Hand-over note after the visit to a parts maker with its own machine halls.

They tend presses and small lathes, and the floor in front of the machines must stay free. They want a ceiling-mounted SCARA arm that picks, turns and places parts. Their own fitters keep the cells running and their own budget pays for every stop. They expect a middle-priced machine, not the cheapest. We plan 300 a year.

**Work**
- 600 mm reach, covering the whole circle below, including straight under the mount.
- 150 mm vertical stroke. Fully raised, the tool shaft ends no more than 620 mm below the ceiling frame.
- 3 kg payload, 100 N pressing force, tool inertia up to 0.03 kg m².
- At least 450°/s at the shoulder, 330°/s at the elbow, 1,200 mm/s vertically and 1,500°/s at the tool.
- Loaded and stretched out, the shoulder reaches that speed within 0.3 s.
- Every turning axis goes at least 300° either way.
- Repeatability ±0.03 mm across, ±0.02 mm in height.

**What it meets**
- Ceiling frame: four M8 threads on 192 x 202 mm, and two 6 mm pins 202 mm apart.
- Grippers clamp on a 16 mm shaft with a set screw.
- Separate control cabinet: 220 V three-phase, 1,150 W for all drives together, 24 V for auxiliaries.
- The gripper needs 16 signal wires on a 26-pin D connector and two 4 mm air lines, available on the outer arm.

**Site**
- Indoors, dry, up to 35 °C, two shifts, behind a fence.
- No cable or hose may hang outside the arm between ceiling and gripper connections.
- The load must not drop when power fails, and a person must be able to free the vertical axis at the arm.

**Upkeep**
- At most 25 kg, so that two fitters can hang it.
- Worn parts and cables are changed on site with hand tools within one shift, and the axes find their zero again without a measuring machine.

## Design

**What the brief turns into**

Covering the point under the mount settles the arm lengths, and hiding the cables settles the joints. Four load cases count:
- Stretched arm with 3 kg: about 3.1 kg m² about the shoulder (3 x 0.6² + 8.3 x 0.47² + 5.3 x 0.2², with estimated link masses and centres).
- The same arm hanging still: about 66 N m of tilt at the shoulder.
- The same arm with shoulder and elbow swinging the same way at full speed, tool lowered: the load feels 0.3 x 9² + 0.3 x 15.6² = 97 m/s² and the outer arm's centre about 65. That is 3 x 97 + 8.3 x 65 = 830 N outward, which tilts the shoulder the other way by an estimated 240 N m net.
- Pressing with 100 N at full reach: 60 N m at the shoulder, 30 N m at the elbow.

**1. Two equal arms, one passing under the other**

Both links are 300 mm. A 350/250 split also reaches 600 mm but leaves a blind circle of 100 mm radius. So does an outer arm level with the inner one: its nose (R41.5) meets the shoulder boss (R57), and the quill gets no nearer than 98.5 mm.

The outer arm therefore hangs on a 197 mm column. Its cover passes 15 mm under the inner arm, enough for a 4 mm tube to turn into the hollow quill. Raised, the quill ends 554 mm below the ceiling.

**2. Hollow joints, with motors beside them**

A motor in line with its reducer would block the cable way. Hollow strain wave units of 51:1 leave bores of 29 and 21 mm, and a belt drives each. The elbow motor could stand in the column, but a 60 mm square motor is 80 mm across its rounded corners and the column's bore is 60 mm. It stands on the outer arm.

| Axis | Drive | Speed at 5,000 rpm | Torque or force |
|---|---|---|---|
| Shoulder | 750 W, 50/44 x 51 = 57.95:1 | 517°/s | 51 N m rated, 127 peak |
| Elbow | 200 W, 44/28 x 51 = 80.14:1 | 374°/s | 33 N m rated, 73 peak |
| Vertical | 100 W with brake, 1:1 belt, 16 mm lead | 1,333 mm/s | 100 N rated, 300 peak |
| Tool | 100 W, 9 x 2 = 18:1 | 1,666°/s | 4.6 N m rated, 11 peak |

The reducers limit the first two axes: the shoulder motor alone would give 2.39 x 57.95 = 139 N m, so the controller holds it back. 127 / 3.1 = 41 rad/s² brings the shoulder to 517°/s (9 rad/s) in 0.22 s, before the motor's own inertia and losses.

Crossed-roller bearings in the reducers carry the hanging arms. The shoulder unit's twelve M4 screws on 102 mm see up to about 4 x 240 / (12 x 0.102) = 780 N each from tilt. They are class 12.9, coated with zinc flake because plating would embrittle them.

**3. One shaft for lifting and turning**

A separate screw and carriage would need a second guide beside the quill, in a nose 83 mm wide. A 16 mm ball screw spline does both on one axis. Its price is coupling: the screw nut must turn with the tool to keep the height, which the controller does.

The lift motor gives 0.32 x 2π / 0.016 = 126 N before losses. Its brake closes without power and holds the screw nut. The load then tries to turn the shaft down through that nut with 32 x 0.016 / 2π = 0.08 N m, which only friction in the tool drive resists. So the tool motor needs a power-off brake too. One like the lift motor's adds 31 mm, which would push the motor about 2 mm into the cover's roof and its encoder socket against the brake button; the room for it and its leads in the harness have to be worked out. This and the hard stops asked for below are not yet in the model that follows, and both hold up its release. A button on the outer arm frees the lift motor's brake, with 24 V from the cabinet. When power fails, the button needs a battery there, so that a trapped hand can be freed; at the brake's 0.3 A, 1 Ah would last 1 / 0.3 = 3.3 hours. It is not in the model yet and has to be agreed with the buyer before release.

For the tool's 18:1, two belt stages of 4.24:1 with 20-tooth pinions of 3 mm pitch need pulleys of 81 mm, which leaves no walls in that nose. A 9:1 planetary gearbox and one 2:1 belt fit. At 11 N m the 20 mm belt pulls 11 / 0.0334 = 330 N of the 560 N it bears.

A clamped collar ends the upward stroke on a 6 mm rubber buffer, and a threaded nut ends the downward one. Each has 1 mm to spare beyond the 150 mm.

**4. A harness that twists inside**

Twelve leads and tubes form a 15.2 mm bundle from the base through both bores to the outer arm. A full turn spreads over about 340 mm at the shoulder and 355 mm at the elbow, roughly 1,000° a metre. So the leads are thin and made to order, with cores that slide in greased jackets. Acetal sleeves keep them off the spinning shafts. The harness plugs in at both ends; only its earth lead is screwed on. Only the controller limits how far the shoulder and elbow turn. If it loses count, they can tear the harness's 220 V and earth leads, so both need hard stops between 300° and 360° either way, with the controller's limits just inside them. Two fixed pins would meet within a single turn, so each joint needs a loose dog between them, and the shoulder's must take 3.1 x 9² / 2 = 126 J besides the motor's own energy; their form and room have to be worked out.

**5. Structure and how 300 a year are made**

- **Base:** sand-cast A356. Cut from solid it would start as a block of 224 x 212 x 154 mm, nearly 20 kg, mostly chips. The two 6 mm pins take the shoulder's reaction, 127 / 0.202 = 630 N each.
- **Inner arm and tray:** milled 6061, pocketed from both sides. At this volume they need no tooling, and bearing seats are cut straight into them. The inner arm's two 12 mm walls alone see about 20 MPa in the fastest swing.
- **Column:** turned 6061 tube.
- **Lids, panels, base and harness brackets, guard:** laser-cut sheet, bent where needed.
- **Motor plates:** laser-cut, then bored for the spigot. Slots give 4 mm of belt take-up. On the outer arm they are aluminium, to lead heat into the tray.
- **Driven pulleys:** sawn from toothed bar, turned and drilled.
- **Cover:** moulded ABS, the one large tool. A thermoformed shell would need its screw seats glued in.
- **Bought:** servos, reducers, gearbox, ball screw spline, belts, pinions, connectors.

**Order of assembly**

1. Fit the shoulder reducer, pulley, motor and belt in the base, then the base bracket and battery board.
2. Screw the inner arm to the reducer from below.
3. On the bench, build the tray: elbow reducer, spline nut, tool drive. The tool belt comes down with the nut bracket and slides over its flangeless pulley.
4. Add quill, lift drive, stops, harness bracket, elbow motor, sleeve and belt guard.
5. Screw the column to the elbow reducer, through driver holes in its head, then lift both to the inner arm.
6. Draw in the harness with both arms at zero; clip, tie and plug it.
7. Fit tray and arm lids, cover and panels, then the base lid. The two panels with connectors come out 90 mm on their leads to be joined up.

**Upkeep**

- The shoulder and elbow belts circle the harness, which is unplugged at one end and drawn through them.
- The tool belt needs the quill drawn and the nut bracket lifted.
- The base lid faces the ceiling, so work behind it means taking the robot down.
- 4 mm pin holes set the zeros of the three turning axes again; the gauges for elbow and tool are still to be drawn. The vertical axis has none; its zero is measured by hand from the tray to the quill's tip.

**Check against the brief**

| Target | Verdict |
|---|---|
| 600 mm reach, full circle | met; 300 + 300 mm |
| 150 mm stroke; raised end within 620 mm | met; 554 mm |
| 3 kg payload | drives meet it, with the quill raised for fast moves; bearing tilt ratings to be confirmed with the supplier |
| 100 N press | met for short presses, with 300 N peak; a long hold leaves 126 - 100 = 26 N for losses, to be tested |
| 0.03 kg m² tool | met; 11 / 0.03 = 367 rad/s² |
| Speeds | met: 517, 374 and 1,666°/s, 1,333 mm/s (1,259 while the tool turns at full speed) |
| Full speed in 0.3 s | 0.22 s calculated; to be tested |
| 300° either way | met; 360° now, and at least 300° at shoulder and elbow once they have hard stops |
| Repeatability | to be tested |
| Ceiling frame, 16 mm tool shaft | met; M8 holes on 192 x 202 mm, 6 mm pin holes 202 mm apart, 16 mm quill with a flat |
| 220 V, 1,150 W | not shown; the motors' rated output alone is 750 + 200 + 100 + 100 = 1,150 W, and losses and short peaks draw more. The draw over a work cycle has to be worked out |
| Signals, air, nothing hanging outside | met; 2 x 8 wires to a 26-pin D connector and two 4 mm tubes, all inside |
| Load held, freed by hand | holding not yet met, as the tool axis has no brake, and to be tested; freeing met by the button while the cabinet gives 24 V, but open without power until the battery is settled |
| 25 kg | met; 21.5 kg, which leaves 3.5 kg for the tool brake and hard stops |
| 35 °C, two shifts | to be tested; the cover has no vents |
| Repairs within a shift | to be tested |
| Zeros without a measuring machine | pin holes for the turning axes, whose play has to be worked out: the shoulder's, 67 mm out, grows 600 / 67 = 9 times at full reach; by hand gauge for the vertical axis, to be tested |
| Middle price | not costed; parts and labour have to be priced before release |

**Trade-offs I accept**

- The harness twists harder than common torsion cable is sold for. Its life needs a twisting rig before release.
- The shoulder and elbow have no brakes, and the tool axis has no hard stops; only the controller limits its travel.
- With the quill lowered and 3 kg on it, the fastest swing pulls 290 N outward and bends it by 290 x 197³ / (3 x 206,000 x 2,500) = 1.4 mm, and more if the load's centre lies below the tip. Fast moves with that load need the quill raised; the controller must enforce this, and the buyer has still to be asked.
- The tool belt is a slow repair.

design.py (build123d, millimetres) builds the pieces and their assembly, and ends with product, the parts list, where each made piece names the folder of its shop programs. Its other words: bodies: what moves as one, the first standing still; joins: how the copies of a body hold; joints: a tree, each at 0 in the pose drawn; couples: gears, screws, belts and cables; cables: drawn only; order: each copy with the way it comes from, and how far; show: about six seconds of the product at work; stands: false if it is held, hung or bolted down; mounted: what a wall, door or bench holds; part_of: the larger machine; yearly: how many are made in a year; spec: the ratings, loads, sizes and flows of such a product; drives: what moves each axis; tools: tool points with their payload; unit: two parts of one bought reducer or screw. Part 1 of 4:

FILE: design.py
"""Ceiling-hung four-axis SCARA: 600 mm reach, 150 mm stroke, 3 kg."""
import functools
import math
from bisect import bisect
from types import SimpleNamespace as Sizes

from build123d import *


# ---------------------------------------------------------------- the chain
LINK = 300  # J1 to J2, and J2 to the quill
CEILING = 582
ELBOW_ANGLE = 5
STROKE_UP, STROKE_DOWN = 28, 122
LEAD = 16
LEAD_IN = 0.5  # chamfer on bores, spigots and outlines
EDGE_BREAK = 0.3  # chamfer on the other cut edges that a hand or a cable meets
FIT = 0.03  # clearance of a pilot, off the shaft
PITCH = {3: 0.5, 4: 0.7, 5: 0.8, 6: 1}
CLEAR = {3: 3.4, 4: 4.5, 5: 5.5, 8: 9}
TAKE_UP = 4  # travel of a slotted plate, to tighten its belt
WASHER = {4: (4.3, 9, 0.8), 5: (5.3, 10, 1), 8: (8.4, 16, 1.6)}  # ISO 7089
LOCK_WASHER = {3: (3.1, 5.6, 1), 4: (4.1, 7.6, 0.9)}  # DIN 7980 and DIN 127 B, pressed flat
CLINCH = {4: Sizes(hole=5.4, d=7.9, h=2), 5: Sizes(hole=6.4, d=8.7, h=2)}  # self-clinching nuts
LUG_T, LUG_L, LUG_WIRE_Z = 0.8, 16, 2.2  # M4 ring terminal
DOWEL_D, DOWEL_L, DOWEL_DEPTH = 4, 10, 5.5  # ISO 2338; the holes for the zero gauges take the same pin
SHEET_T = 2  # of the guard and both brackets, which are bent to a radius of their thickness


def ring(pcd, count, start=0, x=0):
    """Places on a bolt circle about (x, 0)."""
    turns = [math.radians(start + k * 360 / count) for k in range(count)]
    return [(x + pcd / 2 * math.cos(t), pcd / 2 * math.sin(t)) for t in turns]


def both(*places):
    """Each place, and its twin across the middle plane."""
    return [(x, side * y) for x, y in places for side in (-1, 1)]


# ---------------------------------------------------------------- belts, with the close-fitting GT tooth
# pitch, from the cords to the land and to the back; a groove's depth, its two radii, and from its middle to the centre of the tip's radius
GT3 = Sizes(pitch=3, land=0.38, back=0.9, depth=1.17, root_r=0.85, tip_r=0.25, mouth=1.16)
GT5 = Sizes(pitch=5, land=0.57, back=1.3, depth=1.97, root_r=1.44, tip_r=0.42, mouth=1.98)
TOOTH_PLAY, TOOTH_FLANK = 0.02, 15
PULLEY_FLANGE, PULLEY_RIM, PULLEY_PLAY, PULLEY_EDGE = 1.2, 2, 1.3, 0.3


def pitch_r(form, teeth):
    return teeth * form.pitch / math.tau


def tip_d(pulley):
    return round(2 * (pitch_r(pulley.form, pulley.teeth) - pulley.form.land), 2)


def belt_stage(form, first, second, teeth, width):
    """Two pulleys, the second on the +x side: their centre distance, and how the second is turned when a groove of the first points at it."""
    r1, r2, span = pitch_r(form, first), pitch_r(form, second), teeth
    for _ in range(30):
        lean = math.asin((r1 - r2) / span)
        span = (teeth * form.pitch - r1 * (math.pi + 2 * lean) - r2 * (math.pi - 2 * lean)) / (2 * math.cos(lean))
    start = (math.pi / 2 - lean) * r1 % form.pitch
    phase = math.degrees(math.pi / 2 - lean - (start - span * math.cos(lean)) / r2) % (360 / second)
    return Sizes(form=form, first=first, second=second, teeth=teeth, width=width, span=span, lean=lean, start=start, phase=phase)


SHOULDER_BELT = belt_stage(GT3, 50, 44, 100, 15)
ELBOW_BELT = belt_stage(GT3, 28, 44, 100, 9)
LIFT_BELT = belt_stage(GT3, 40, 40, 85, 9)
ROLL_BELT = belt_stage(GT5, 42, 21, 78, 20)  # J4's peak pulls 330 N of the 560 N that it bears, on 9.5 teeth
REDUCER_RATIO = 51
GAP = 0.3  # between the turning parts of a bought unit, whose teeth aren't drawn
FLEX_WALL, FLEX_BRIM, ROLLER = 0.6, 1.5, 3  # of both reducers

# stock pulleys: teeth, belt width, bore, hub, set screws, where the first one bears, keyway
SHOULDER_PINION = Sizes(form=GT3, teeth=SHOULDER_BELT.second, belt=SHOULDER_BELT.width, bore=19, hub=34, hub_l=10, screw=5, screw_l=5, bears=12, key=6)
ELBOW_PINION = Sizes(form=GT3, teeth=ELBOW_BELT.first, belt=ELBOW_BELT.width, bore=14, hub=26, hub_l=8, screw=4, screw_l=4, bears=9, key=5)
LIFT_PINION = Sizes(form=GT3, teeth=LIFT_BELT.second, belt=LIFT_BELT.width, bore=8, hub=20, hub_l=6, screw=4, screw_l=6, bears=3.5, key=0)
ROLL_PINION = Sizes(form=GT5, teeth=ROLL_BELT.second, belt=ROLL_BELT.width, bore=13, hub=28, hub_l=0, screw=4, screw_l=5, bears=8.5, key=5)  # its set screws lie under the teeth

# ---------------------------------------------------------------- latching plugs of 3 mm pitch, two rows
PLUG = Sizes(pitch=3, rim=0.6, t=6.8, key=1.2, inside=7, outside=8, play=0.1, wall=1.2, socket_l=11, catch=0.6, latch_w=3, latch_t=1)
SOCKET_HALF_T = PLUG.t / 2 + PLUG.play + PLUG.wall
SNAP_IN = Sizes(front=6.5, length=13, collar=1.1, barb=0.5, flange=1.5, ear_t=0.8)  # a socket for a cut-out in sheet
WAYS = {"Brake": 2, "Brake junction": 3, "Motor": 4, "Encoder": 6, "User": 8, "Power trunk": 12, "User trunk": 16, "Signal trunk": 22}

# ---------------------------------------------------------------- AC servos with IEC-style square flanges; hand: the way the power socket opens
MOTOR_750 = Sizes(frame=80, flange=8, case=74, brake=0, encoder=18, spigot=70, spigot_l=3, pcd=90, screw=5, shaft=19, shaft_l=35, key=6, key_l=22, hand=1)
MOTOR_200 = Sizes(frame=60, flange=6.5, case=72, brake=0, encoder=18, spigot=50, spigot_l=3, pcd=70, screw=4, shaft=14, shaft_l=30, key=5, key_l=20, hand=-1)
MOTOR_100 = Sizes(frame=40, flange=5, case=54, brake=0, encoder=16, spigot=30, spigot_l=2.5, pcd=46, screw=4, shaft=8, shaft_l=25, key=0, key_l=0, hand=-1)
MOTOR_100_BRAKE = Sizes(**{**vars(MOTOR_100), "brake": 31, "hand": 1})
SHAFT_FLAT = 3.5  # from the axis of an 8 mm shaft

# J4's one-stage planetary gearbox (z from its output face)
GEARBOX = Sizes(ratio=9, frame=42, length=60, spigot=35, spigot_l=5.5, pcd=48, screw=4, thread=8, shaft=13, shaft_l=27, key=5, key_l=16)
PLANETS = Sizes(d=34, low=12, high=30, sun=6, journal=14)
CLAMP_HUB = Sizes(d=24, low=43, high=56, slit=1, screw_x=7.5, seat_y=3, sink=6)


def motor_holes(motor):
    """Four screws hold the larger motors, two the 40 frame."""
    return ring(motor.pcd, 4 if motor.frame > 40 else 2, 45)


# ---------------------------------------------------------------- base (z from its underside, x from J1)
BASE_H, BASE_FRONT, BASE_REAR = 154, -74, 138
BASE_HALF_TOP, BASE_HALF_FOOT, BASE_CORNER = 90, 87.5, 14
FLANGE_HALF, FLANGE_T, FLANGE_DRAFT, FLANGE_ROOT = 112, 16, 0.3, 4
ROOM_HALF_TOP, ROOM_HALF_FOOT, ROOM_CORNER, BASE_FLOOR = 78, 76.5, 8, 14
FLANGE_CORNER, FLANGE_EDGE = 2, 1
CEILING_HOLES = both((BASE_FRONT + 10, 101), (BASE_REAR - 10, 101))  # for M8
SPOT_FACE_D, SPOT_FACE_Z = 18, BASE_H - FLANGE_T + 1.5
PANEL_T, PANEL_TOP = 1.5, 151.5
PANEL_HOLES = [(side * y, z) for y, z in ((83.5, 145), (83, 79), (81, 16)) for side in (-1, 1)]
PANEL_THREAD = 9
BASE_LID_Z, BASE_LID_L, BASE_LID_HALF, BASE_LID_CORNER = 150, 188, 89, 6.5
BASE_MID = (BASE_FRONT + BASE_REAR) / 2
CEILING_DOWELS, CEILING_DOWEL_D, CEILING_DOWEL_DEPTH = both((BASE_MID, 101)), 6, 9  # for ISO 2338 pins in the ceiling frame
J1_ZERO = (-64, 20)  # a pin dropped through the base's floor finds the inner arm
BASE_LID_HOLES = both((BASE_MID - 72, 83.5), (BASE_MID + 72, 83.5))
PAD_D, PAD_ROOT, PAD_Z = 15.6, 2, 17
SHOULDER_MOTOR_X = SHOULDER_BELT.span
PILLARS = both((50, 51), (109, 51))
PILLAR_D, PILLAR_L, PILLAR_THREAD = 14, 33, 11.5
SHOULDER_PLATE = Sizes(t=6, length=88, ears=88, width=124, screw=5, slots=[(x - SHOULDER_MOTOR_X, y) for x, y in PILLARS])
SHOULDER_MOTOR_Z = PAD_Z + PILLAR_L + SHOULDER_PLATE.t

# size 25 hollow strain wave unit (z from its seat, output down)
R25 = Sizes(seat=3, od=110, flange=9, body=90, above=27.5, below=18, out_d=76, out_z=21, in_d=38, in_z=33.5, bore=29)
R25_GEAR = Sizes(room=R25.out_d + 2 * GAP, flex=63, brim_z=20, mouth_z=-1, teeth=(0, 9), race=R25.out_d + GAP, race_z=-7)
R25_SEALS = [Sizes(shaft=R25.in_d, od=50, w=6, z=R25.above - 6), Sizes(shaft=R25.out_d, od=84, w=4, z=-R25.below)]  # at input and output
NECK_RECESS_D = R25.od + 1
R25_FLANGE_HOLES, R25_OUTPUT_HOLES, R25_INPUT_HOLES = ring(102, 12, 15), ring(66, 16, 11.25), ring(33.5, 6)
SHOULDER_PULLEY = Sizes(form=GT3, teeth=SHOULDER_BELT.first, h=16.5, pilot=R25.in_d, pilot_l=4.5, bore=28, holes=R25_INPUT_HOLES, screw=3)
SHOULDER_PULLEY_Z = R25.seat + R25.in_z - SHOULDER_PULLEY.pilot_l
SHOULDER_BELT_Z = SHOULDER_PULLEY_Z + SHOULDER_PULLEY.h / 2

# stock P-clip, whose lining grips the 15.2 mm bundle
P_CLIP_D = 15  # diameter of the cable, pipe or hose that it holds
P_CLIP_W = 12  # width of the steel band
P_CLIP_T = 0.8  # thickness of the band
P_CLIP_LINER = 1.5  # thickness of the rubber under the band
P_CLIP_BEND = 1.5  # inner radius of the upper leg's bend
P_CLIP_HOLE = 5.3  # screw hole
P_CLIP_HX = 14.5  # from the bundle's axis to the screw
P_CLIP_END = 20.5  # from the bundle's axis to the legs' end
P_CLIP_RUN = 6.74  # straight rubber on the lower leg
P_CLIP_ARC = 293  # how far the rubber goes round the loop
P_CLIP_WIDE = 14.4  # width over the rubber
CLIP_R, CLIP_LEGS = P_CLIP_D / 2 + P_CLIP_LINER + P_CLIP_T, 2 * P_CLIP_T + 0.2
FILM = Sizes(length=50, width=38, t=0.25, base_x=-32, tray_x=-10)  # lines the two lids that the harness bends next to

# stock grommet, which takes both air tubes through the base bracket
RUBBER_GROMMET_HOLE = 16  # hole in the panel
RUBBER_GROMMET_T = 2  # panel thickness
RUBBER_GROMMET_BORE = 12  # bore, for the cable
RUBBER_GROMMET_OD = 21  # flange diameter
RUBBER_GROMMET_F = 2  # flange thickness, each side
RUBBER_GROMMET_H = 6  # height over all
RUBBER_GROMMET_SKIN = 0  # skin that closes the bore at the outer face, 0 if open

SHELF = Sizes(web=-30, toe=-52, h=105, half=74, foot=(38, 66), arch=16, corner=3, clip_z=111, standoff=22)  # the base bracket, which faces the front panel
SHELF_FEET, BASE_EARTHS = both((-44, 48)), [(-12, -62), (-64, -58)]
TRUNK_SOCKETS = {"Power trunk": (-31, 84), "Signal trunk": (52, 80), "User trunk": (27, 56)}  # (y, z)
GROMMET_AT = (-27, 57)  # (y, z)
TUBE_WAYS = [(GROMMET_AT[0], GROMMET_AT[1] + side * 3.5) for side in (1, -1)]
BASE_PADS = PILLARS + SHELF_FEET + BASE_EARTHS
BOARD_AT, BOARD_W, BOARD_L, BOARD_T = (-57, 77), 34, 84, 1.6
BOARD_STANDOFF_D, BOARD_STANDOFF_L = 4.2, 8  # self-clinching
BOARD_HOLES = both((-9, 38), (9, 38))
BOARD_PLUG, BOARD_CELL = (11, 20), (-6.5, -26)  # their first pins
CELL_PEGS, CELL_PEG_D = [(-6, 2.75), (6, 49.23)], 2.64  # of the Keystone 2460 AA holder, from its first pin

# rear panel (y, z)
POWER_AT, SIGNAL_AT, USER_AT, AIR_AT = (-59, 120), (59, 120), (59, 76), [(-59, 88), (-59, 70)]
SOCKET = Sizes(flange=36, t=3, barrel=28, out=15, tail=24, tail_l=14, holes=28)
D_SUB = Sizes(length=39.2, width=12.5, shell_l=25, shell_w=8.2, shell_h=6, tail=9, tail_l=26.5, holes=33.3, cut_l=28.8, cut_w=11.4)  # DA shell, 26 pins, and its cut-out for rear mounting (IEC 60807-3, MIL-DTL-24308)
BULKHEAD_D, BULKHEAD_L, BULKHEAD_THREAD, BULKHEAD_AF, TUBE_D = 12, 20, 12, 14, 4  # M12 x 1

# ---------------------------------------------------------------- inner arm (z from its underside, x from J1)
ARM_H, NECK_GAP = 59, 11
SHOULDER_R, ELBOW_R, WAIST_HALF, WAIST_BLEND = 57, 53, 43, 40
ARM_WALL, ARM_RIM, ARM_ROOM_END, ARM_ROOM_CORNER = 12, 2, -240, 12
ARM_LID_T, ELBOW_LID_T = 3, 2
ARM_RIB_Z, ARM_ROOF_Z, SHOULDER_ROOF_Z, ELBOW_FLOOR_Z = 35, 54, 43, 12
ARM_BAY_X, ARM_BAY_L = -92, 40
ARM_SEAT_Z = ARM_H + NECK_GAP + R25.seat - R25.out_z
ARM_RELIEF_D, ARM_RELIEF_Z = 92, 54.5
ARM_LID_HOLES = [(49.5, 0)] + both((0, 49.5), (-70, 35.5), (-150, 35.5), (-228, 35.5))
ELBOW_ROOM_R, ELBOW_TAIL_X, ELBOW_TAIL_R, ELBOW_LID_LAND, ELBOW_WAY_D = 41, -246, 20, 8.5, 56
ELBOW_LID_HOLES = ring(91, 3, 60, -LINK) + [(ELBOW_TAIL_X + ELBOW_TAIL_R + 4.5, 0)]
LID_THREAD, LID_PLAY = 7.5, 0.3
CLIP_X, ARM_EARTH = (-136, -172), (-200, -21)
BUNDLE_Z = ARM_RIB_Z - CLIP_R
SLEEVE_EDGE = 0.3
SHOULDER_SLEEVE = Sizes(od=26, bore=23, length=84, flange=44, t=3, mouth=3, gusset=0, journal=None, holes=ring(35, 3), screw=3)

# ---------------------------------------------------------------- column (z from its foot)
COLUMN_D, COLUMN_FLANGE_D, COLUMN_H, COLUMN_FOOT, COLUMN_HEAD = 78, 93, 197, 28, 13
COLUMN_BORE, COLUMN_SINK, COLUMN_THREAD = 60, 2, 11.5
COLUMN_HEAD_HOLES, COLUMN_DOWEL = ring(70, 8, 22.5), (-35, 0)
COLUMN_FOOT_HOLES, DRIVER_WAY_D = ring(84, 12, 18), 5.8  # the head flange lets each foot screw and its driver through
J2_ZERO = (19, 39)  # heights of two pin holes, in the column's foot and the tray's hub, that a gauge lines up

# size 20 hollow strain wave unit (z from its seat, output up)
R20 = Sizes(ring=82, ring_h=14, pilot=54, pilot_l=10, boss=72, boss_z=28, band=85, band_z=25, od=90, top=35, in_d=32, in_z=18, bore=21)
BAND_SEAM = Sizes(z=21, width=0.8, depth=0.4)  # round the black ring, where the bearing's outer ring meets its flange
R20_GEAR = Sizes(room=60, flex=51, brim_z=4, mouth_z=25, teeth=(16, 24), race=R20.boss + GAP, race_z=22.5)
R20_SEALS = [Sizes(shaft=R20.in_d, od=42, w=6, z=-R20.pilot_l), Sizes(shaft=R20.boss, od=79, w=3.5, z=R20.ring_h + GAP)]  # at input and output
R20_HOUSING_HOLES, R20_HOUSING_THREAD, R20_INPUT_HOLES = ring(66, 8, 22.5), 12, ring(26.5, 6)
ELBOW_PULLEY = Sizes(form=GT3, teeth=ELBOW_BELT.second, h=10, pilot=R20.in_d, pilot_l=2, bore=21, holes=R20_INPUT_HOLES, screw=3, dish=33, dish_z=5.5)

# ---------------------------------------------------------------- outer arm (z from the tray's underside, x from J2)
QUILL_X = -LINK
SEAM_Z, HUB_Z, HUB_R, HUB_EDGE, NOSE_R = 34, 44, 47.5, 2, 41.5
TRAY_CORNER, NECK_BLEND = (-79, 23.2, 26), (-48.5, 43.5, 8.5)  # centres and radii in plan
LEDGE_END = -30  # the cover's ledge has a broken edge as far as this, where it runs out against the hub
DECK_Z, NUT_SEAT_Z, BELT_ROOM_Z, TRAY_LID_T = 37, 12, 29, 1.5
WELL_R, WELL_TAIL_R = 36, 20.5
BELT_ROOM_R, BELT_ROOM_HALF, BELT_ROOM_END, BELT_ROOM_CORNER, TRAY_LID_LAND = 38, 25, -148, 6.5, 7.5
HATCH_END, HUB_SINK_D, HUB_SINK_Z = -74, 8, 33.5
TRAY_LID_HOLES = ring(84, 5, 0)[:2] + ring(84, 5, 0)[4:] + both((-62, 29), (-141, 29))
J4_ZERO = (QUILL_X + 45, 0)  # a pin hole in the underside, for a gauge that lies on the quill's flat
GUARD = Sizes(end=-118, play=1, way=32, way_end=-38.5, way_corner=5, corner=2, standoff=12, holes=both((-20, 25.5), (20, 25.5)), ties=(-44, -70))  # between the elbow belt and the harness
# the elbow's sleeve turns with the tray; its journal (diameter, length) runs in the reducer's output, and keeps it clear of the spinning shaft
ELBOW_SLEEVE = Sizes(od=20, bore=18, length=66, flange=2 * BELT_ROOM_R - 0.2, t=1.5, mouth=4.5, gusset=3, journal=(R20.bore - 0.2, 7), holes=GUARD.holes, screw=4)
BUSH = Sizes(bore=P_CLIP_D, od=ELBOW_SLEEVE.bore + 0.3, length=12, z=6)  # grips the harness in that sleeve, so that the tight bend below lies still
ELBOW_SLEEVE_Z = BELT_ROOM_Z - GUARD.standoff - ELBOW_SLEEVE.t
GUARD_Z = ELBOW_SLEEVE_Z - SHEET_T
TIE = Sizes(w=3.6, t=1.2, slot=(2.2, 4.6), head=(6.2, 4.6, 6.4), across=25.6, deep=10.2, corner=2.3)  # round the wrapped bundle, where it lies flat
WRAP_W, WRAP_T = 12.7, 0.8  # tape under each tie, which keeps the leads off the steel
TIE_Y = (TIE.across + TIE.t) / 2
ELBOW_PULLEY_TOP = HUB_Z - R20.in_z + ELBOW_PULLEY.pilot_l
ELBOW_BELT_Z = ELBOW_PULLEY_TOP - ELBOW_PULLEY.h / 2
ELBOW_MOTOR_X = -ELBOW_BELT.span
ELBOW_PLATE = Sizes(t=10, length=62, ears=48, width=86, screw=4, slots=both((-16, 35.5), (16, 35.5)))
ELBOW_PLATE_HOLES = [(ELBOW_MOTOR_X + x, y) for x, y in ELBOW_PLATE.slots]
ELBOW_MOTOR_Z = DECK_Z + ELBOW_PLATE.t
DECK_THREAD = 14

# ball screw spline 16 x 16 with rotary nuts (z from the flange's seat)
QUILL_D, QUILL_BORE, QUILL_L, QUILL_TIP_Z = 16, 11, 315, -94  # fully raised, it ends level with the turret, 15 under the inner arm
TRACK_R, TRACK_DEPTH, SPLINE_R, SPLINES = 1.3, 1.1, 1, 3
TOOL_FLAT = Sizes(depth=1, low=4, high=14)  # a tool's set screw bears on it, and can't slide off its lower end
NUT = Sizes(body=48, flange=64, flange_t=6, below=15, face=16, holes=ring(56, 6))
SPLINE_NUT = Sizes(d=36, stub=30, below=31, holes=ring(30, 6))
SCREW_NUT = Sizes(d=32, stub=32, below=24, holes=ring(25, 6))
COLLAR_D, COLLAR_H, COLLAR_SLIT, COLLAR_SCREW_X, COLLAR_SEAT_Y, COLLAR_SINK_D = 30, 10, 1.5, 10.5, 5, 6
COLLAR_Z, COLLAR_TURN, BUFFER_T, STOP_BORE = -64, -147, 6, QUILL_D + 1
STOP_NUT = Sizes(thread=15, pitch=1, h=6, flats=27, edge=0.3)  # M15 x 1, on a shoulder of the quill
STOP_NUT_Z = QUILL_TIP_Z + QUILL_L - STOP_NUT.h
STOP_DISC_T, SPACER = 5, (4.3, 7, 15)  # the stop nut lands on a buffer on this disc, which doesn't turn
ROLL_PULLEY = Sizes(form=GT5, teeth=ROLL_BELT.first, h=22, pilot=SPLINE_NUT.d, pilot_l=5, bore=18, holes=SPLINE_NUT.holes, screw=4, dish=52, dish_z=9, lead_in=1)
ROLL_PULLEY_Z = NUT_SEAT_Z + NUT.face - ROLL_PULLEY.pilot_l
ROLL_BELT_Z = ROLL_PULLEY_Z + ROLL_PULLEY.h / 2

# the nut bracket: two rails on the deck, a plate for the screw nut, and two towers that lead the lift motor's heat down
BRIDGE = Sizes(nose_r=35, half=38.5, rails_x=-264, step_x=-210, rear=-151, corner=6, under=46.5, top=60, tail=48)
TOWER = Sizes(length=41, inner=22.5, corner=3, top=80.5)
BRIDGE_WINDOW = (49, 47, 6.5)
BRIDGE_FRONT_HOLES, BRIDGE_REAR_HOLES, BRIDGE_DOWELS = both((-258, 34.5)), both((-157, 34.5)), both((-225, 33))
BRIDGE_HOLES = BRIDGE_FRONT_HOLES + BRIDGE_REAR_HOLES
DOWEL_SLOT_PLAY = 0.5  # each way: one dowel places the bracket, and the other only clocks it, in a slot
LIFT_MOTOR_X, ROLL_MOTOR_X = QUILL_X + LIFT_BELT.span, QUILL_X + ROLL_BELT.span
LIFT_PLATE = Sizes(t=6, length=42, ears=42, width=74, screw=4, slots=both((-16, 28), (12, 28)))
ROLL_PLATE = Sizes(t=6, length=44, ears=36, width=74, screw=4, slots=both((-10, 30), (10, 30)))
LIFT_PLATE_HOLES = [(LIFT_MOTOR_X + x, y) for x, y in LIFT_PLATE.slots]
ROLL_PLATE_HOLES = [(ROLL_MOTOR_X + x, y) for x, y in ROLL_PLATE.slots]
LIFT_MOTOR_Z, GEARBOX_Z = TOWER.top + LIFT_PLATE.t, BRIDGE.tail + ROLL_PLATE.t
LIFT_PULLEY = Sizes(form=GT3, teeth=LIFT_BELT.first, h=10.5, pilot=SCREW_NUT.d, pilot_l=8, bore=17, holes=SCREW_NUT.holes, screw=3)
LIFT_PULLEY_Z = BRIDGE.top + NUT.face - LIFT_PULLEY.pilot_l
LIFT_BELT_Z = LIFT_PULLEY_Z + LIFT_PULLEY.h / 2
STOP_DISC_Z = BRIDGE.top + NUT.flange_t + SPACER[2]

# cover: a drafted wall, a bevel band that fades toward the rear, an arched roof and the quill's turret
COVER_CORNER, COVER_WALL, COVER_DRAFT, COVER_PLAY, COVER_BLEND, ROOF_Z = (-84, 23, 26), 2.5, 0.6, 0.3, 4, 216
ROOF = [(-346, 126), (-331, 151), (-321, 167), (-304, 185), (-282, 198), (-254, 208), (-230, 212.5), (-205, 215), (-175, ROOF_Z)]
WALL_TOP = [(-343, 119), (-333, 134), (-318, 155), (-297, 175), (-271, 189), (-239, 200), (-204, 207), (-166, 210.5), (-120, 211.5), (-55, 211.5)]
BAND = [(-343, 6), (-320, 7), (-290, 8), (-240, 9), (-200, 8), (-160, 5.5), (-110, 4.5), (-55, 4.5)]
TURRET_Z, TURRET_TOP_R, TURRET_LEAN, TURRET_ROOT_Z, TURRET_HOLE, TURRET_BLEND = 249, 20.5, 6, 135, 33, 5
POSTS, RECESS_D, RECESS_Z = both((-262, 26)), 7.5, 200.5
POST_D, POST_SCREW, POST_STUD, POST_EDGE = 8, 6, 8.5, 0.3
POST_RELIEF, POST_CROSS_HOLE = (4.6, 1.6), (3, 20)  # diameter and width, diameter and depth under the top
COVER_POST_L, PANEL_POST_L = RECESS_Z - COVER_WALL - BRIDGE.top, ROOF_Z - COVER_WALL - BRIDGE.tail
USER_PANEL_X, USER_PANEL_L, USER_PANEL_W = -123, 86, 60
USER_FRONT_HOLES, USER_REAR_HOLES = both((USER_PANEL_X - 35, 26)), both((USER_PANEL_X + 35, 26))
D_SUB_X, USER_AIR, BUTTON_X = -99, both((-119, 11)), -152  # the inner arm passes 46 above the panel: the D socket takes a side-entry hood, 36 high, and the air takes elbows
PANEL_STUD = Sizes(at=(-136, 12), d=4, length=10, nut_af=7, nut_h=3.2)  # self-clinching, for the earth lead
WINDOW_X, WINDOW_L, WINDOW_W, WINDOW_CORNER = -127, 72, 42, 4  # the wired panel passes through it on edge, and the cover lifts off
INSERT_D, INSERT_L, INSERT_BOSS_D = 4, 4, 8
YOKE = Sizes(web=-149, toe=-127.5, h=123, half=43, foot_inner=32, arch=8, shoulder=40, neck=24, head=30, head_h=10, corner=3, tie_z=56)  # the harness bracket
YOKE_WINDOW, YOKE_FEET, YOKE_EARTH = (32, 66, 150), both((-136, 37.5)), (-36, 70)  # the window's width, foot and head
YOKE_SOCKET_X = -135.5
YOKE_SOCKETS = {"User": both((YOKE_SOCKET_X, 18)), "Brake junction": [(YOKE_SOCKET_X, 0)]}
PANEL_DRAW = 90  # the user panel and the connector panel come out this far on their leads

# ---------------------------------------------------------------- where the links stand
BASE_Z = CEILING - BASE_H
ARM_Z = BASE_Z - NECK_GAP - ARM_H
COLUMN_Z = ARM_Z + COLUMN_SINK - COLUMN_H
TRAY_Z = COLUMN_Z - R20.band_z - HUB_Z
BASE, ARM = Location((0, 0, BASE_Z)), Location((0, 0, ARM_Z))
COLUMN = Location((-LINK, 0, COLUMN_Z))
FORE = Location((-LINK, 0, TRAY_Z), (0, 0, ELBOW_ANGLE))

UP, DOWN = (Align.CENTER, Align.CENTER, Align.MIN), (Align.CENTER, Align.CENTER, Align.MAX)


# ================================================================ sketches and features
def wrap(*circles):
    """The outline that runs anticlockwise round circles (x, y, r); a negative radius is a hollow."""
    def on(circle, turn):
        return circle[0] + circle[2] * math.cos(turn), circle[1] + circle[2] * math.sin(turn)

    pairs = list(zip(circles, circles[1:] + circles[:1]))
    leaves = [math.atan2(v - y, u - x) - math.acos(max(-1, min(1, round((r - s) / math.hypot(u - x, v - y), 12)))) for (x, y, r), (u, v, s) in pairs]
    edges = []
    for k, (circle, following) in enumerate(pairs):
        a, b = leaves[k - 1], leaves[k]
        turn = (b - a) % math.tau if circle[2] > 0 else -((a - b) % math.tau)
        edges.append(Edge.make_three_point_arc(on(circle, a), on(circle, a + turn / 2), on(circle, b)))
        if math.dist(on(circle, b), on(following, b)) > 1e-3:
            edges.append(Edge.make_line(on(circle, b), on(following, b)))
    return Face(Wire(edges))


def symmetric(front, near, rear=(), grow=0):
    """An outline about the x axis from its circles at the front, along the near side and at the rear, grown all round."""
    circles = [*front, *[(x, -y, r) for x, y, r in near], *rear, *near[::-1]]
    return wrap(*[(x, y, r + grow) for x, y, r in circles])


def half_section(*corners):
    """The section of a round piece, from corners (diameter, z)."""
    return Face(Wire.make_polygon([(d / 2, 0, z) for d, z in corners]))


def level(z):
    return Plane.XY.offset(z)


def from_above(z, places=((0, 0),)):
    return Locations(*[Location((x, y, z)) for x, y in places])


def from_below(z, places=((0, 0),)):
    return Locations(*[Location((x, y, z), (180, 0, 0)) for x, y in places])


def drill(d, depth):
    Cylinder(d / 2, depth, align=DOWN, mode=Mode.SUBTRACT)


def bore(d, depth, lead_in=LEAD_IN):
    """A seat with its lead-in."""
    drill(d, depth)
    Cone(d / 2, d / 2 + lead_in, lead_in, align=DOWN, mode=Mode.SUBTRACT)


def break_mouths(face, size=EDGE_BREAK):
    """Chamfers the rim of each opening in a face."""
    chamfer([edge for wire in face.inner_wires() for edge in wire.edges()], size)


def tap(size, depth):
    """A blind thread; its pilot goes two pitches deeper."""
    drill(size, depth)
    drill(size - PITCH[size], depth + 2 * PITCH[size])


def rounded(length, width, radius, x=0):
    return symmetric([], [(x - length / 2 + radius, width / 2 - radius, radius), (x + length / 2 - radius, width / 2 - radius, radius)])


def slot(x, y, width):
    """The room for a screw, or for its washer, over a belt's take-up."""
    return wrap((x - TAKE_UP / 2, y, width / 2), (x + TAKE_UP / 2, y, width / 2))


def toothed(pulley):
    """A GT pulley's section: round-bottomed grooves between radiused tips."""
    form, tip = pulley.form, tip_d(pulley) / 2
    edge, root = tip - form.tip_r, tip - form.depth + form.root_r
    turn = math.degrees(math.asin(form.mouth / edge))
    grooves = zip(ring(2 * edge, pulley.teeth, -turn), ring(2 * root, pulley.teeth), ring(2 * edge, pulley.teeth, turn))
    return wrap(*[circle for before, bottom, after in grooves for circle in ((*before, form.tip_r), (*bottom, -form.root_r), (*after, form.tip_r), (0, 0, tip))])


def socket_width(ways):
    return ways / 2 * PLUG.pitch + PLUG.rim + 2 * (PLUG.play + PLUG.wall)


def socket_cut_out(ways):
    """Across and along the rows of a snap-in socket; its catch passes through."""
    return 2 * (SOCKET_HALF_T + PLUG.catch + 2 * PLUG.play), socket_width(ways) + 2 * (SNAP_IN.collar + PLUG.play)


# ================================================================ base
def base_outside():
    under = BASE_H - FLANGE_T
    side = [(BASE_HALF_FOOT, 0), (BASE_HALF_TOP, under), (FLANGE_HALF - FLANGE_DRAFT, under), (FLANGE_HALF, BASE_H)]
    with BuildSketch() as section:
        Polygon(*side, *[(-y, z) for y, z in side[::-1]], align=None)
        fillet(section.vertices().group_by(Axis.Y)[0], BASE_CORNER)
        fillet([v for v in section.vertices() if abs(abs(v.X) - BASE_HALF_TOP) < 0.01], FLANGE_ROOT)
        fillet([v for v in section.vertices() if abs(abs(v.X) - FLANGE_HALF + FLANGE_DRAFT) < 0.01], FLANGE_EDGE)
    return section.sketch


def base_room(top=BASE_H):
    half = ROOM_HALF_FOOT + (ROOM_HALF_TOP - ROOM_HALF_FOOT) * (top - BASE_FLOOR) / (BASE_H - BASE_FLOOR)
    with BuildSketch() as section:
        Polygon((-ROOM_HALF_FOOT, BASE_FLOOR), (ROOM_HALF_FOOT, BASE_FLOOR), (half, top), (-half, top), align=None)
        fillet(section.vertices().group_by(Axis.Y)[0], ROOM_CORNER)
    return section.sketch


def base_section():
    """The U with its two flanges, in (y, z)."""
    with BuildSketch() as section:
        add(base_outside())
        add(base_room(), mode=Mode.SUBTRACT)
    return section.sketch


def base_pad(height):
    """A cast pad, with its draft and root radius."""
    r = PAD_D / 2
    with BuildPart() as pad:
        with BuildSketch(Plane.XZ) as section:
            Polygon((0, -1), (r + PAD_ROOT, -1), (r + PAD_ROOT, 0), (r, 0), (r - height / 10, height), (0, height), align=None)
            fillet(section.vertices().sort_by_distance((r, 0, 0))[0], PAD_ROOT)
        revolve()
    return pad.part


def base_lid_seat():
    return rounded(BASE_LID_L, 2 * BASE_LID_HALF, BASE_LID_CORNER, BASE_MID)


def base_plan():
    return rounded(BASE_REAR - BASE_FRONT, 2 * FLANGE_HALF, FLANGE_CORNER, BASE_MID)


def make_base_housing():
    pad = base_pad(PAD_Z - BASE_FLOOR)
    with BuildPart() as plan:
        extrude(base_plan(), BASE_H)
        chamfer(plan.edges().group_by(Axis.Z)[-1], LEAD_IN)
    with BuildPart() as housing:
        with BuildSketch(Plane.YZ.offset(BASE_FRONT)):
            add(base_section())
        extrude(amount=BASE_REAR - BASE_FRONT)
        chamfer(housing.faces().filter_by(Plane.YZ).edges(), LEAD_IN)
        add(plan.part, mode=Mode.INTERSECT)
        with from_above(BASE_FLOOR, BASE_PADS):
            add(pad)
        with BuildSketch(level(BASE_LID_Z)):
            add(base_lid_seat())
        extrude(amount=BASE_H - BASE_LID_Z, mode=Mode.SUBTRACT)
        extrude(Pos(Z=BASE_H - EDGE_BREAK) * base_lid_seat(), EDGE_BREAK, taper=-45, mode=Mode.SUBTRACT)
        with from_below(0):
            bore(NECK_RECESS_D, R25.seat)
        with from_below(R25.seat):
            bore(R25.body, BASE_FLOOR)
        with from_below(R25.seat, R25_FLANGE_HOLES):
            drill(4, BASE_FLOOR - R25.seat)
        with from_above(PAD_Z, PILLARS):
            tap(5, PILLAR_THREAD)
        with from_above(PAD_Z, SHELF_FEET + BASE_EARTHS):
            tap(4, PANEL_THREAD)
        with from_above(BASE_LID_Z, BASE_LID_HOLES):
            tap(3, LID_THREAD)
        with from_above(BASE_H, CEILING_HOLES):
            drill(CLEAR[8], FLANGE_T)
        with from_above(SPOT_FACE_Z, CEILING_HOLES):
            drill(SPOT_FACE_D, 2 * FLANGE_ROOT)
        with from_above(BASE_H, CEILING_DOWELS):
            drill(CEILING_DOWEL_D, CEILING_DOWEL_DEPTH)
        with from_below(0, [J1_ZERO]):
            drill(DOWEL_D, BASE_FLOOR)
        with Locations(*[Location((x, y, z), (0, turn, 0)) for x, turn in ((BASE_FRONT, -90), (BASE_REAR, 90)) for y, z in PANEL_HOLES]):
            tap(4, PANEL_THREAD)
    return housing.part


def panel_blank():
    with BuildSketch() as blank:
        Polygon((-BASE_HALF_FOOT, 0), (BASE_HALF_FOOT, 0), (BASE_HALF_TOP, PANEL_TOP), (-BASE_HALF_TOP, PANEL_TOP), align=None)
        fillet(blank.vertices().group_by(Axis.Y)[0], BASE_CORNER)
        fillet(blank.vertices().group_by(Axis.Y)[-1], 2)
        with Locations(*PANEL_HOLES):
            Circle(CLEAR[4] / 2, mode=Mode.SUBTRACT)
    return blank.sketch


def make_front_panel():
    with BuildPart() as panel:
        extrude(panel_blank(), PANEL_T, dir=(0, 0, 1))
    return panel.part


SOCKET_HOLES = [(y + u * SOCKET.holes / 2, z + v * SOCKET.holes / 2) for y, z in (POWER_AT, SIGNAL_AT) for u in (-1, 1) for v in (-1, 1)]


def d_sub_posts(x, y):
    return [(x, y + side * D_SUB.holes / 2) for side in (-1, 1)]


def d_sub_cut_out():
    """The plug's shell enters it too. The posts' holes open into it, as the laser would burn the webs away."""
    with BuildSketch() as opening:
        RectangleRounded(D_SUB.cut_w, D_SUB.cut_l, 2)
        SlotCenterToCenter(D_SUB.holes, CLEAR[3], rotation=90)
    return opening.sketch


def make_connector_panel():
    with BuildPart() as panel:
        with BuildSketch():
            add(panel_blank())
            with Locations(POWER_AT, SIGNAL_AT):
                Circle(SOCKET.tail / 2 + 0.25, mode=Mode.SUBTRACT)
            with Locations(*AIR_AT):
                Circle(BULKHEAD_D / 2 + 0.15, mode=Mode.SUBTRACT)
            with Locations(USER_AT):
                add(d_sub_cut_out(), mode=Mode.SUBTRACT)
            with Locations(*SOCKET_HOLES):
                Circle(CLEAR[3] / 2, mode=Mode.SUBTRACT)
        extrude(amount=PANEL_T)
    return panel.part


def make_base_lid():
    with BuildPart() as lid:
        with BuildSketch():
            with Locations((BASE_MID, 0)):
                RectangleRounded(BASE_REAR - BASE_FRONT - 2 * LID_PLAY, 2 * ROOM_HALF_TOP - 1, 1)
                RectangleRounded(BASE_LID_L - 2 * LID_PLAY, 2 * (BASE_LID_HALF - LID_PLAY), BASE_LID_CORNER)
            with Locations(*BASE_LID_HOLES):
                Circle(CLEAR[3] / 2, mode=Mode.SUBTRACT)
        extrude(amount=PANEL_T)
    return lid.part


def motor_plate(plate, motor):
    """A slotted plate that centres a motor or the gearbox by its spigot and slides to tighten the belt."""
    with BuildPart() as part:
        with BuildSketch():
            RectangleRounded(plate.length, motor.frame + 2, 4)
            with Locations(((plate.slots[0][0] + plate.slots[-1][0]) / 2, 0)):
                RectangleRounded(plate.ears, plate.width, 4)
            with Locations(*plate.slots):
                SlotCenterToCenter(TAKE_UP, CLEAR[plate.screw], mode=Mode.SUBTRACT)
        extrude(amount=plate.t)
        with from_above(plate.t):
            bore(motor.spigot, plate.t)
        with from_above(plate.t, motor_holes(motor)):
            drill(CLEAR[motor.screw] if motor is GEARBOX else motor.screw, plate.t)
    return part.part


def make_shoulder_motor_plate():
    return motor_plate(SHOULDER_PLATE, MOTOR_750)


def make_elbow_motor_plate():
    return motor_plate(ELBOW_PLATE, MOTOR_200)


def make_lift_motor_plate():
    return motor_plate(LIFT_PLATE, MOTOR_100)


def make_roll_motor_plate():
    return motor_plate(ROLL_PLATE, GEARBOX)


def make_motor_pillar():
    with BuildPart() as pillar:
        Cylinder(PILLAR_D / 2, PILLAR_L, align=UP)
        chamfer(pillar.edges().filter_by(GeomType.CIRCLE), LEAD_IN)
        Hole(CLEAR[5] / 2)
    return pillar.part


def bent_section(corners):
    """A sheet's section in (x, z) from the corners of its outline, with its bends rounded."""
    with BuildSketch() as section:
        Polygon(*[c[:2] for c in corners], align=None)
        for x, z, radius in corners:
            if radius:
                fillet(section.vertices().sort_by_distance((x, z, 0))[0], radius)
    return section.sketch


def mirrored(side):
    """An outline in (y, z) from its corners on the +y side, bottom to top."""
    return side + [(-y, z) for y, z in side[::-1]]


def shelf_web():
    """The base bracket seen from the rear: a plate on two feet, arched over the reducer."""
    (inner, outer), c = SHELF.foot, SHELF.corner
    return mirrored([(inner, SHELF.arch), (inner, 0), (outer, 0), (outer, SHELF.arch), (SHELF.half, SHELF.arch), (SHELF.half, SHELF.h - c), (SHELF.half - c, SHELF.h)])


def shelf_openings():
    """The cut-outs for the sockets and the grommet, in (y, z)."""
    with BuildSketch() as openings:
        for name, (y, z) in TRUNK_SOCKETS.items():
            with Locations((y, z - PAD_Z)):
                Rectangle(*socket_cut_out(WAYS[name]))
        with Locations((GROMMET_AT[0], GROMMET_AT[1] - PAD_Z)):
            Circle(RUBBER_GROMMET_HOLE / 2)
    return openings.sketch


SHELF_STANDOFFS = [(BOARD_AT[0] + y, BOARD_AT[1] + z - PAD_Z) for y, z in BOARD_HOLES]
SHELF_CLIP_HOLE = (P_CLIP_HX, SHELF.clip_z - PAD_Z)


def make_base_bracket():
    t, inner, outer, back = SHEET_T, SHEET_T, 2 * SHEET_T, SHELF.web + SHEET_T
    with BuildPart() as bracket:
        with BuildSketch(Plane.XZ):
            add(bent_section([(SHELF.toe, 0, 0), (back, 0, outer), (back, SHELF.h, 0), (SHELF.web, SHELF.h, 0), (SHELF.web, t, inner), (SHELF.toe, t, 0)]))
        extrude(amount=SHELF.half + 1, both=True)
        with BuildSketch(Plane.YZ):
            Polygon(*shelf_web(), align=None)
            add(shelf_openings(), mode=Mode.SUBTRACT)
            with Locations(*SHELF_STANDOFFS):
                Circle(BOARD_STANDOFF_D / 2, mode=Mode.SUBTRACT)
            with Locations(SHELF_CLIP_HOLE):
                Circle(CLINCH[5].hole / 2, mode=Mode.SUBTRACT)
        extrude(amount=SHELF.toe - 1, mode=Mode.INTERSECT)
        with from_above(t, SHELF_FEET):
            drill(CLEAR[4], t)
    return bracket.part


def make_battery_board():
    with BuildPart() as board:
        with BuildSketch():
            Rectangle(BOARD_W, BOARD_L)
            with Locations(*BOARD_HOLES):
                Circle(1.6, mode=Mode.SUBTRACT)
            with Locations(BOARD_CELL), Locations(*CELL_PEGS):
                Circle(CELL_PEG_D / 2, mode=Mode.SUBTRACT)
        extrude(amount=BOARD_T)
    return board.part


def ring_pulley(pulley):
    """A length of toothed bar that is centred on a hollow shaft's end and screwed to it; z = 0 on the side of its pilot."""
    with BuildPart() as part:
        extrude(toothed(pulley), pulley.h)
        if hasattr(pulley, "lead_in"):  # for a belt that is slid on from above
            tip, c = tip_d(pulley), pulley.lead_in
            revolve(half_section((tip - 2 * c, pulley.h), (tip + 2 * c, pulley.h), (tip + 2 * c, pulley.h - 2 * c)), Axis.Z, mode=Mode.SUBTRACT)
        with from_below(0):
            bore(pulley.pilot, pulley.pilot_l, PULLEY_EDGE)
        with from_above(pulley.h):
            bore(pulley.bore, pulley.h, PULLEY_EDGE)
            if hasattr(pulley, "dish"):  # room for the screw heads
                drill(pulley.dish, pulley.h - pulley.dish_z)
        with from_above(pulley.h, pulley.holes):
            drill(CLEAR[pulley.screw], pulley.h - pulley.pilot_l)
    return part.part


def make_shoulder_pulley():
    return ring_pulley(SHOULDER_PULLEY)


def make_elbow_pulley():
    return ring_pulley(ELBOW_PULLEY)


def make_roll_pulley():
    return ring_pulley(ROLL_PULLEY)


def make_lift_pulley():
    return ring_pulley(LIFT_PULLEY)


def sleeve_lip(sleeve):
    """The radius inside the tube's free end."""
    return (sleeve.od - sleeve.bore) / 4


def sleeve_tube(sleeve):
    """The outside of the tube as corners (diameter, z), from the flange to the free end."""
    od, c = sleeve.od - FIT, SLEEVE_EDGE
    root = [(od + 2 * sleeve.gusset, sleeve.t), (od, sleeve.t + sleeve.gusset)] if sleeve.gusset else [(od, sleeve.t)]
    tip, length = sleeve.journal or (od, 0)
    neck = [(od, sleeve.length - length - 1), (tip, sleeve.length - length)] if length else []
    return [*root, *neck, (tip, sleeve.length - c), (tip - 2 * c, sleeve.length)]


def cable_sleeve(sleeve):
    """An acetal liner for a reducer's spinning bore, with a bell mouth where the harness turns; z = 0 on the flange's outer face."""
    c = SLEEVE_EDGE
    with BuildPart() as part:
        revolve(half_section((sleeve.bore, 0), (sleeve.flange - 2 * c, 0), (sleeve.flange, c), (sleeve.flange, sleeve.t), *sleeve_tube(sleeve), (sleeve.bore, sleeve.length)), Axis.Z)
        for end, radius in ((0, sleeve.mouth), (-1, sleeve_lip(sleeve))):
            fillet(part.edges().filter_by(GeomType.CIRCLE).group_by(Axis.Z)[end].sort_by(SortBy.RADIUS)[0], radius)
        with from_below(0, sleeve.holes):
            drill(CLEAR[sleeve.screw], sleeve.t)
    return part.part


def make_shoulder_sleeve():
    return cable_sleeve(SHOULDER_SLEEVE)


def make_elbow_sleeve():
    return cable_sleeve(ELBOW_SLEEVE)


# ================================================================ inner arm and column
def waist_blend(boss_r):
    """From a boss's axis to the centre of its blend into the waist."""
    return math.sqrt((boss_r + WAIST_BLEND) ** 2 - (WAIST_HALF + WAIST_BLEND) ** 2)


SHOULDER_BLEND = (-waist_blend(SHOULDER_R), WAIST_HALF + WAIST_BLEND, -WAIST_BLEND)


def arm_outline():
    return symmetric([(-LINK, 0, ELBOW_R)], [(waist_blend(ELBOW_R) - LINK, WAIST_HALF + WAIST_BLEND, -WAIST_BLEND), SHOULDER_BLEND], [(0, 0, SHOULDER_R)])


def arm_room(grow=0):
    corner = (ARM_ROOM_END + ARM_ROOM_CORNER, WAIST_HALF - ARM_WALL - ARM_ROOM_CORNER, ARM_ROOM_CORNER + ARM_WALL)
    return symmetric([], [corner, SHOULDER_BLEND], [(0, 0, SHOULDER_R)], grow - ARM_WALL)


def arm_bay():
    return rounded(ARM_BAY_L, 2 * (WAIST_HALF - ARM_WALL) - 2, ARM_ROOM_CORNER, ARM_BAY_X)


def elbow_room(grow=0):
    return wrap((-LINK, 0, ELBOW_ROOM_R + grow), (ELBOW_TAIL_X, 0, ELBOW_TAIL_R + grow))


CLIP_HOLES = [(x, P_CLIP_HX) for x in CLIP_X]
COLUMN_SEAT_HOLES = [(x - LINK, y) for x, y in COLUMN_HEAD_HOLES]
COLUMN_SEAT_DOWEL = [(COLUMN_DOWEL[0] - LINK, COLUMN_DOWEL[1])]
SHOULDER_WELL_D = 2 * (SHOULDER_R - ARM_WALL) - 2

def make_inner_arm():
    with BuildPart() as arm:
        extrude(arm_outline(), ARM_H)
        chamfer(arm.edges().group_by(Axis.Z)[0] + arm.edges().group_by(Axis.Z)[-1], LEAD_IN)
        # from below: the lid's recess, the cable way between two ribs, the column's seat
        extrude(arm_room(ARM_WALL - ARM_RIM), ARM_LID_T, mode=Mode.SUBTRACT)
        break_mouths(arm.faces().sort_by(Axis.Z)[0])
        extrude(arm_room(), ARM_RIB_Z, mode=Mode.SUBTRACT)
        extrude(arm_bay(), ARM_ROOF_Z, mode=Mode.SUBTRACT)
        with from_below(0):
            drill(SHOULDER_WELL_D, SHOULDER_ROOF_Z)
        with from_below(SHOULDER_ROOF_Z):
            bore(SHOULDER_SLEEVE.od, ARM_H)
        with from_below(0, [(-LINK, 0)]):
            bore(COLUMN_FLANGE_D, COLUMN_SINK)
            drill(ELBOW_WAY_D, ELBOW_FLOOR_Z)
        with from_below(COLUMN_SINK, COLUMN_SEAT_HOLES):
            drill(CLEAR[5], ELBOW_FLOOR_Z)
        with from_below(COLUMN_SINK, COLUMN_SEAT_DOWEL):
            drill(DOWEL_D, ELBOW_FLOOR_Z)
        with from_below(ARM_LID_T, ARM_LID_HOLES):
            tap(3, LID_THREAD)
        with from_below(ARM_RIB_Z, CLIP_HOLES):
            tap(5, COLUMN_THREAD)
        with from_below(ARM_RIB_Z, [ARM_EARTH]):
            tap(4, LID_THREAD)
        # from above: the reducer's seat and the room over the column
        with from_above(ARM_H):
            drill(ARM_RELIEF_D, ARM_H - ARM_RELIEF_Z)
        extrude(Pos(Z=ARM_H) * elbow_room(ELBOW_LID_LAND), -ELBOW_LID_T, mode=Mode.SUBTRACT)
        break_mouths(arm.faces().sort_by(Axis.Z)[-1])
        with from_above(ARM_H, [J1_ZERO]):
            drill(DOWEL_D, DOWEL_DEPTH)
        with from_above(ARM_RELIEF_Z):
            bore(R25.out_d, ARM_RELIEF_Z - ARM_SEAT_Z)
        with from_above(ARM_SEAT_Z, R25_OUTPUT_HOLES):
            drill(CLEAR[4], ARM_SEAT_Z - SHOULDER_ROOF_Z)
        with from_above(ARM_SEAT_Z, SHOULDER_SLEEVE.holes):
            drill(3, ARM_SEAT_Z - SHOULDER_ROOF_Z)
        extrude(Pos(Z=ARM_H) * elbow_room(), ELBOW_FLOOR_Z - ARM_H, mode=Mode.SUBTRACT)
        with from_above(ARM_H - ELBOW_LID_T, ELBOW_LID_HOLES):
            tap(3, LID_THREAD)
    return arm.part


SUNK_HEAD_D = 6.8  # ISO 10642 M3


def arm_lid_outline():
    return arm_room(ARM_WALL - ARM_RIM - LID_PLAY)


def make_arm_lid():
    with BuildPart() as lid:
        extrude(arm_lid_outline(), ARM_LID_T)
        chamfer(lid.edges().group_by(Axis.Z)[0], EDGE_BREAK)
        with from_below(0, ARM_LID_HOLES):
            CounterSinkHole(CLEAR[3] / 2, SUNK_HEAD_D / 2, ARM_LID_T, 90)
    return lid.part


def make_elbow_lid():
    with BuildPart() as lid:
        extrude(elbow_room(ELBOW_LID_LAND - LID_PLAY), ELBOW_LID_T)
        with from_above(ELBOW_LID_T, ELBOW_LID_HOLES):
            drill(CLEAR[3], ELBOW_LID_T)
    return lid.part


COLUMN_SKIRT, COLUMN_EDGE = R20.top - R20.band_z, 1


def make_column():
    head, c = COLUMN_FLANGE_D - FIT, LEAD_IN
    with BuildPart() as column:
        revolve(half_section((R20.od + c, 0), (COLUMN_FLANGE_D - 2 * EDGE_BREAK, 0), (COLUMN_FLANGE_D, EDGE_BREAK),
                             (COLUMN_FLANGE_D, COLUMN_FOOT - c), (COLUMN_FLANGE_D - 2 * c, COLUMN_FOOT), (COLUMN_D, COLUMN_FOOT),
                             (COLUMN_D, COLUMN_H - COLUMN_HEAD), (head - 2 * COLUMN_EDGE, COLUMN_H - COLUMN_HEAD), (head, COLUMN_H - COLUMN_HEAD + COLUMN_EDGE),
                             (head, COLUMN_H - c), (head - 2 * c, COLUMN_H), (COLUMN_BORE + 2 * c, COLUMN_H), (COLUMN_BORE, COLUMN_H - c),
                             (COLUMN_BORE, COLUMN_SKIRT), (R20.od, COLUMN_SKIRT), (R20.od, c / 2)), Axis.Z)
        with from_above(COLUMN_FOOT, COLUMN_FOOT_HOLES):
            drill(CLEAR[3], COLUMN_FOOT - COLUMN_SKIRT)
        with from_above(COLUMN_H, COLUMN_HEAD_HOLES):
            tap(5, COLUMN_THREAD)
        with from_above(COLUMN_H, [COLUMN_DOWEL]):
            drill(DOWEL_D, DOWEL_DEPTH)
        with from_above(COLUMN_H, COLUMN_FOOT_HOLES):
            drill(DRIVER_WAY_D, COLUMN_HEAD)
        with Locations(Location((0, COLUMN_FLANGE_D / 2, J2_ZERO[0]), (-90, 0, 0))):
            drill(DOWEL_D, DOWEL_DEPTH)
    return column.part


# ================================================================ outer arm
def tray_outline():
    return symmetric([(QUILL_X, 0, NOSE_R)], [TRAY_CORNER, (*NECK_BLEND[:2], -NECK_BLEND[2])], [(0, 0, HUB_R)])


def cover_outline(grow=0):
    return symmetric([(QUILL_X, 0, NOSE_R)], [COVER_CORNER], grow=grow)


def tray_well():
    """The room of the roll belt."""
    return wrap((QUILL_X, 0, WELL_R), (ROLL_MOTOR_X + TAKE_UP / 2, 0, WELL_TAIL_R))


def belt_room(grow=0):
    blend = 20
    blend_x = -math.sqrt((BELT_ROOM_R + blend) ** 2 - (BELT_ROOM_HALF + blend) ** 2)
    corner = (BELT_ROOM_END + BELT_ROOM_CORNER, BELT_ROOM_HALF - BELT_ROOM_CORNER, BELT_ROOM_CORNER)
    return symmetric([], [corner, (blend_x, BELT_ROOM_HALF + blend, -blend)], [(0, 0, BELT_ROOM_R)], grow)


def tray_hatch():
    """The opening for the elbow motor's pulley and the harness."""
    return rounded(HATCH_END - BELT_ROOM_END, 2 * BELT_ROOM_HALF, BELT_ROOM_CORNER, (HATCH_END + BELT_ROOM_END) / 2)


NUT_SEAT_HOLES = [(QUILL_X + x, y) for x, y in NUT.holes]


def make_tray():
    with BuildPart() as tray:
        extrude(tray_outline(), SEAM_Z)
        chamfer(tray.edges().group_by(Axis.Z)[0], LEAD_IN)
        chamfer(tray.edges().group_by(Axis.Z)[-1], EDGE_BREAK)
        extrude(belt_room(TRAY_LID_LAND), TRAY_LID_T, mode=Mode.SUBTRACT)  # the lid's recess
        break_mouths(tray.faces().sort_by(Axis.Z)[0])
        extrude(Pos(Z=SEAM_Z) * tray_outline().split(Plane.YZ.offset(LEDGE_END)), -EDGE_BREAK)
        extrude(Pos(Z=SEAM_Z) * cover_outline(-COVER_WALL - COVER_PLAY), DECK_Z - SEAM_Z)  # the lip that centres the cover
        with from_above(SEAM_Z):
            Cylinder(HUB_R, HUB_Z - SEAM_Z, align=UP)
        fillet(tray.edges().group_by(Axis.Z)[-1], HUB_EDGE)
        # from above: the well of the roll drive, the seats of reducer and spline nut
        extrude(Pos(Z=DECK_Z) * tray_well(), NUT_SEAT_Z - DECK_Z, mode=Mode.SUBTRACT)
        extrude(Pos(Z=DECK_Z) * tray_hatch(), -DECK_Z, mode=Mode.SUBTRACT)
        with from_above(HUB_Z):
            bore(R20.pilot, HUB_Z)
        with from_above(HUB_Z, R20_HOUSING_HOLES):
            drill(CLEAR[4], HUB_Z)
        with from_above(NUT_SEAT_Z, [(QUILL_X, 0)]):
            bore(NUT.body, NUT_SEAT_Z)
        with from_above(DECK_Z, ELBOW_PLATE_HOLES + BRIDGE_HOLES + YOKE_FEET):
            tap(4, DECK_THREAD)
        with from_above(DECK_Z, BRIDGE_DOWELS):
            drill(DOWEL_D, DOWEL_DEPTH)
        # from below: the room of the elbow belt and the harness
        extrude(belt_room(), BELT_ROOM_Z, mode=Mode.SUBTRACT)
        with from_below(0, [(QUILL_X, 0)]):
            bore(NUT.body, NUT_SEAT_Z, EDGE_BREAK)
        with from_below(0, NUT_SEAT_HOLES):
            bore(4, NUT_SEAT_Z, EDGE_BREAK)
        with from_below(0, R20_HOUSING_HOLES):
            drill(HUB_SINK_D, HUB_SINK_Z)
        with from_below(TRAY_LID_T, TRAY_LID_HOLES):
            tap(3, LID_THREAD)
        with from_below(BELT_ROOM_Z, GUARD.holes):
            tap(4, PANEL_THREAD)
        # the pin holes of the zero gauges
        with from_below(0, [J4_ZERO]):
            bore(DOWEL_D, DOWEL_DEPTH, EDGE_BREAK)
        with Locations(Location((0, HUB_R, J2_ZERO[1]), (-90, 0, 0))):
            bore(DOWEL_D, DOWEL_DEPTH, EDGE_BREAK)
    return tray.part


def make_tray_lid():
    with BuildPart() as lid:
        extrude(belt_room(TRAY_LID_LAND - LID_PLAY), TRAY_LID_T)
        with from_above(TRAY_LID_T, TRAY_LID_HOLES):
            drill(CLEAR[3], TRAY_LID_T)
    return lid.part


def make_belt_guard():
    """Keeps the harness off the elbow belt, and holds it by two ties; it is open under the sleeve's flange as far as the first wrap."""
    way_corner = (GUARD.way_end + GUARD.way_corner, GUARD.way / 2 - GUARD.way_corner, GUARD.way_corner)
    with BuildPart() as guard:
        with BuildSketch() as blank:
            add(belt_room(-GUARD.play))
            with Locations((GUARD.end, 0)):
                Rectangle(2 * BELT_ROOM_R, 2 * BELT_ROOM_R, align=(Align.MAX, Align.CENTER), mode=Mode.SUBTRACT)
            fillet(blank.vertices().group_by(Axis.X)[0], GUARD.corner)
            add(symmetric([], [way_corner], [(0, 0, GUARD.way / 2)]), mode=Mode.SUBTRACT)
            with Locations(*GUARD.holes):
                Circle(CLEAR[4] / 2, mode=Mode.SUBTRACT)
            with Locations(*both(*[(x, TIE_Y) for x in GUARD.ties])):
                Rectangle(*TIE.slot[::-1], mode=Mode.SUBTRACT)
        extrude(amount=SHEET_T)
    return guard.part


def bridge_outline():
    corner = (BRIDGE.rear - BRIDGE.corner, BRIDGE.half - BRIDGE.corner, BRIDGE.corner)
    return symmetric([(QUILL_X, 0, BRIDGE.nose_r)], [(BRIDGE.rails_x - 5, BRIDGE.half - 20, 20), corner])


def bridge_towers():
    width = BRIDGE.half - TOWER.inner
    return [Pos(0, side * (BRIDGE.half - width / 2)) * rounded(TOWER.length, width, TOWER.corner, LIFT_MOTOR_X) for side in (-1, 1)]


def bridge_window():
    """Lets the roll pinion and the gearbox's screw heads through."""
    return rounded(*BRIDGE_WINDOW, ROLL_MOTOR_X + 1)
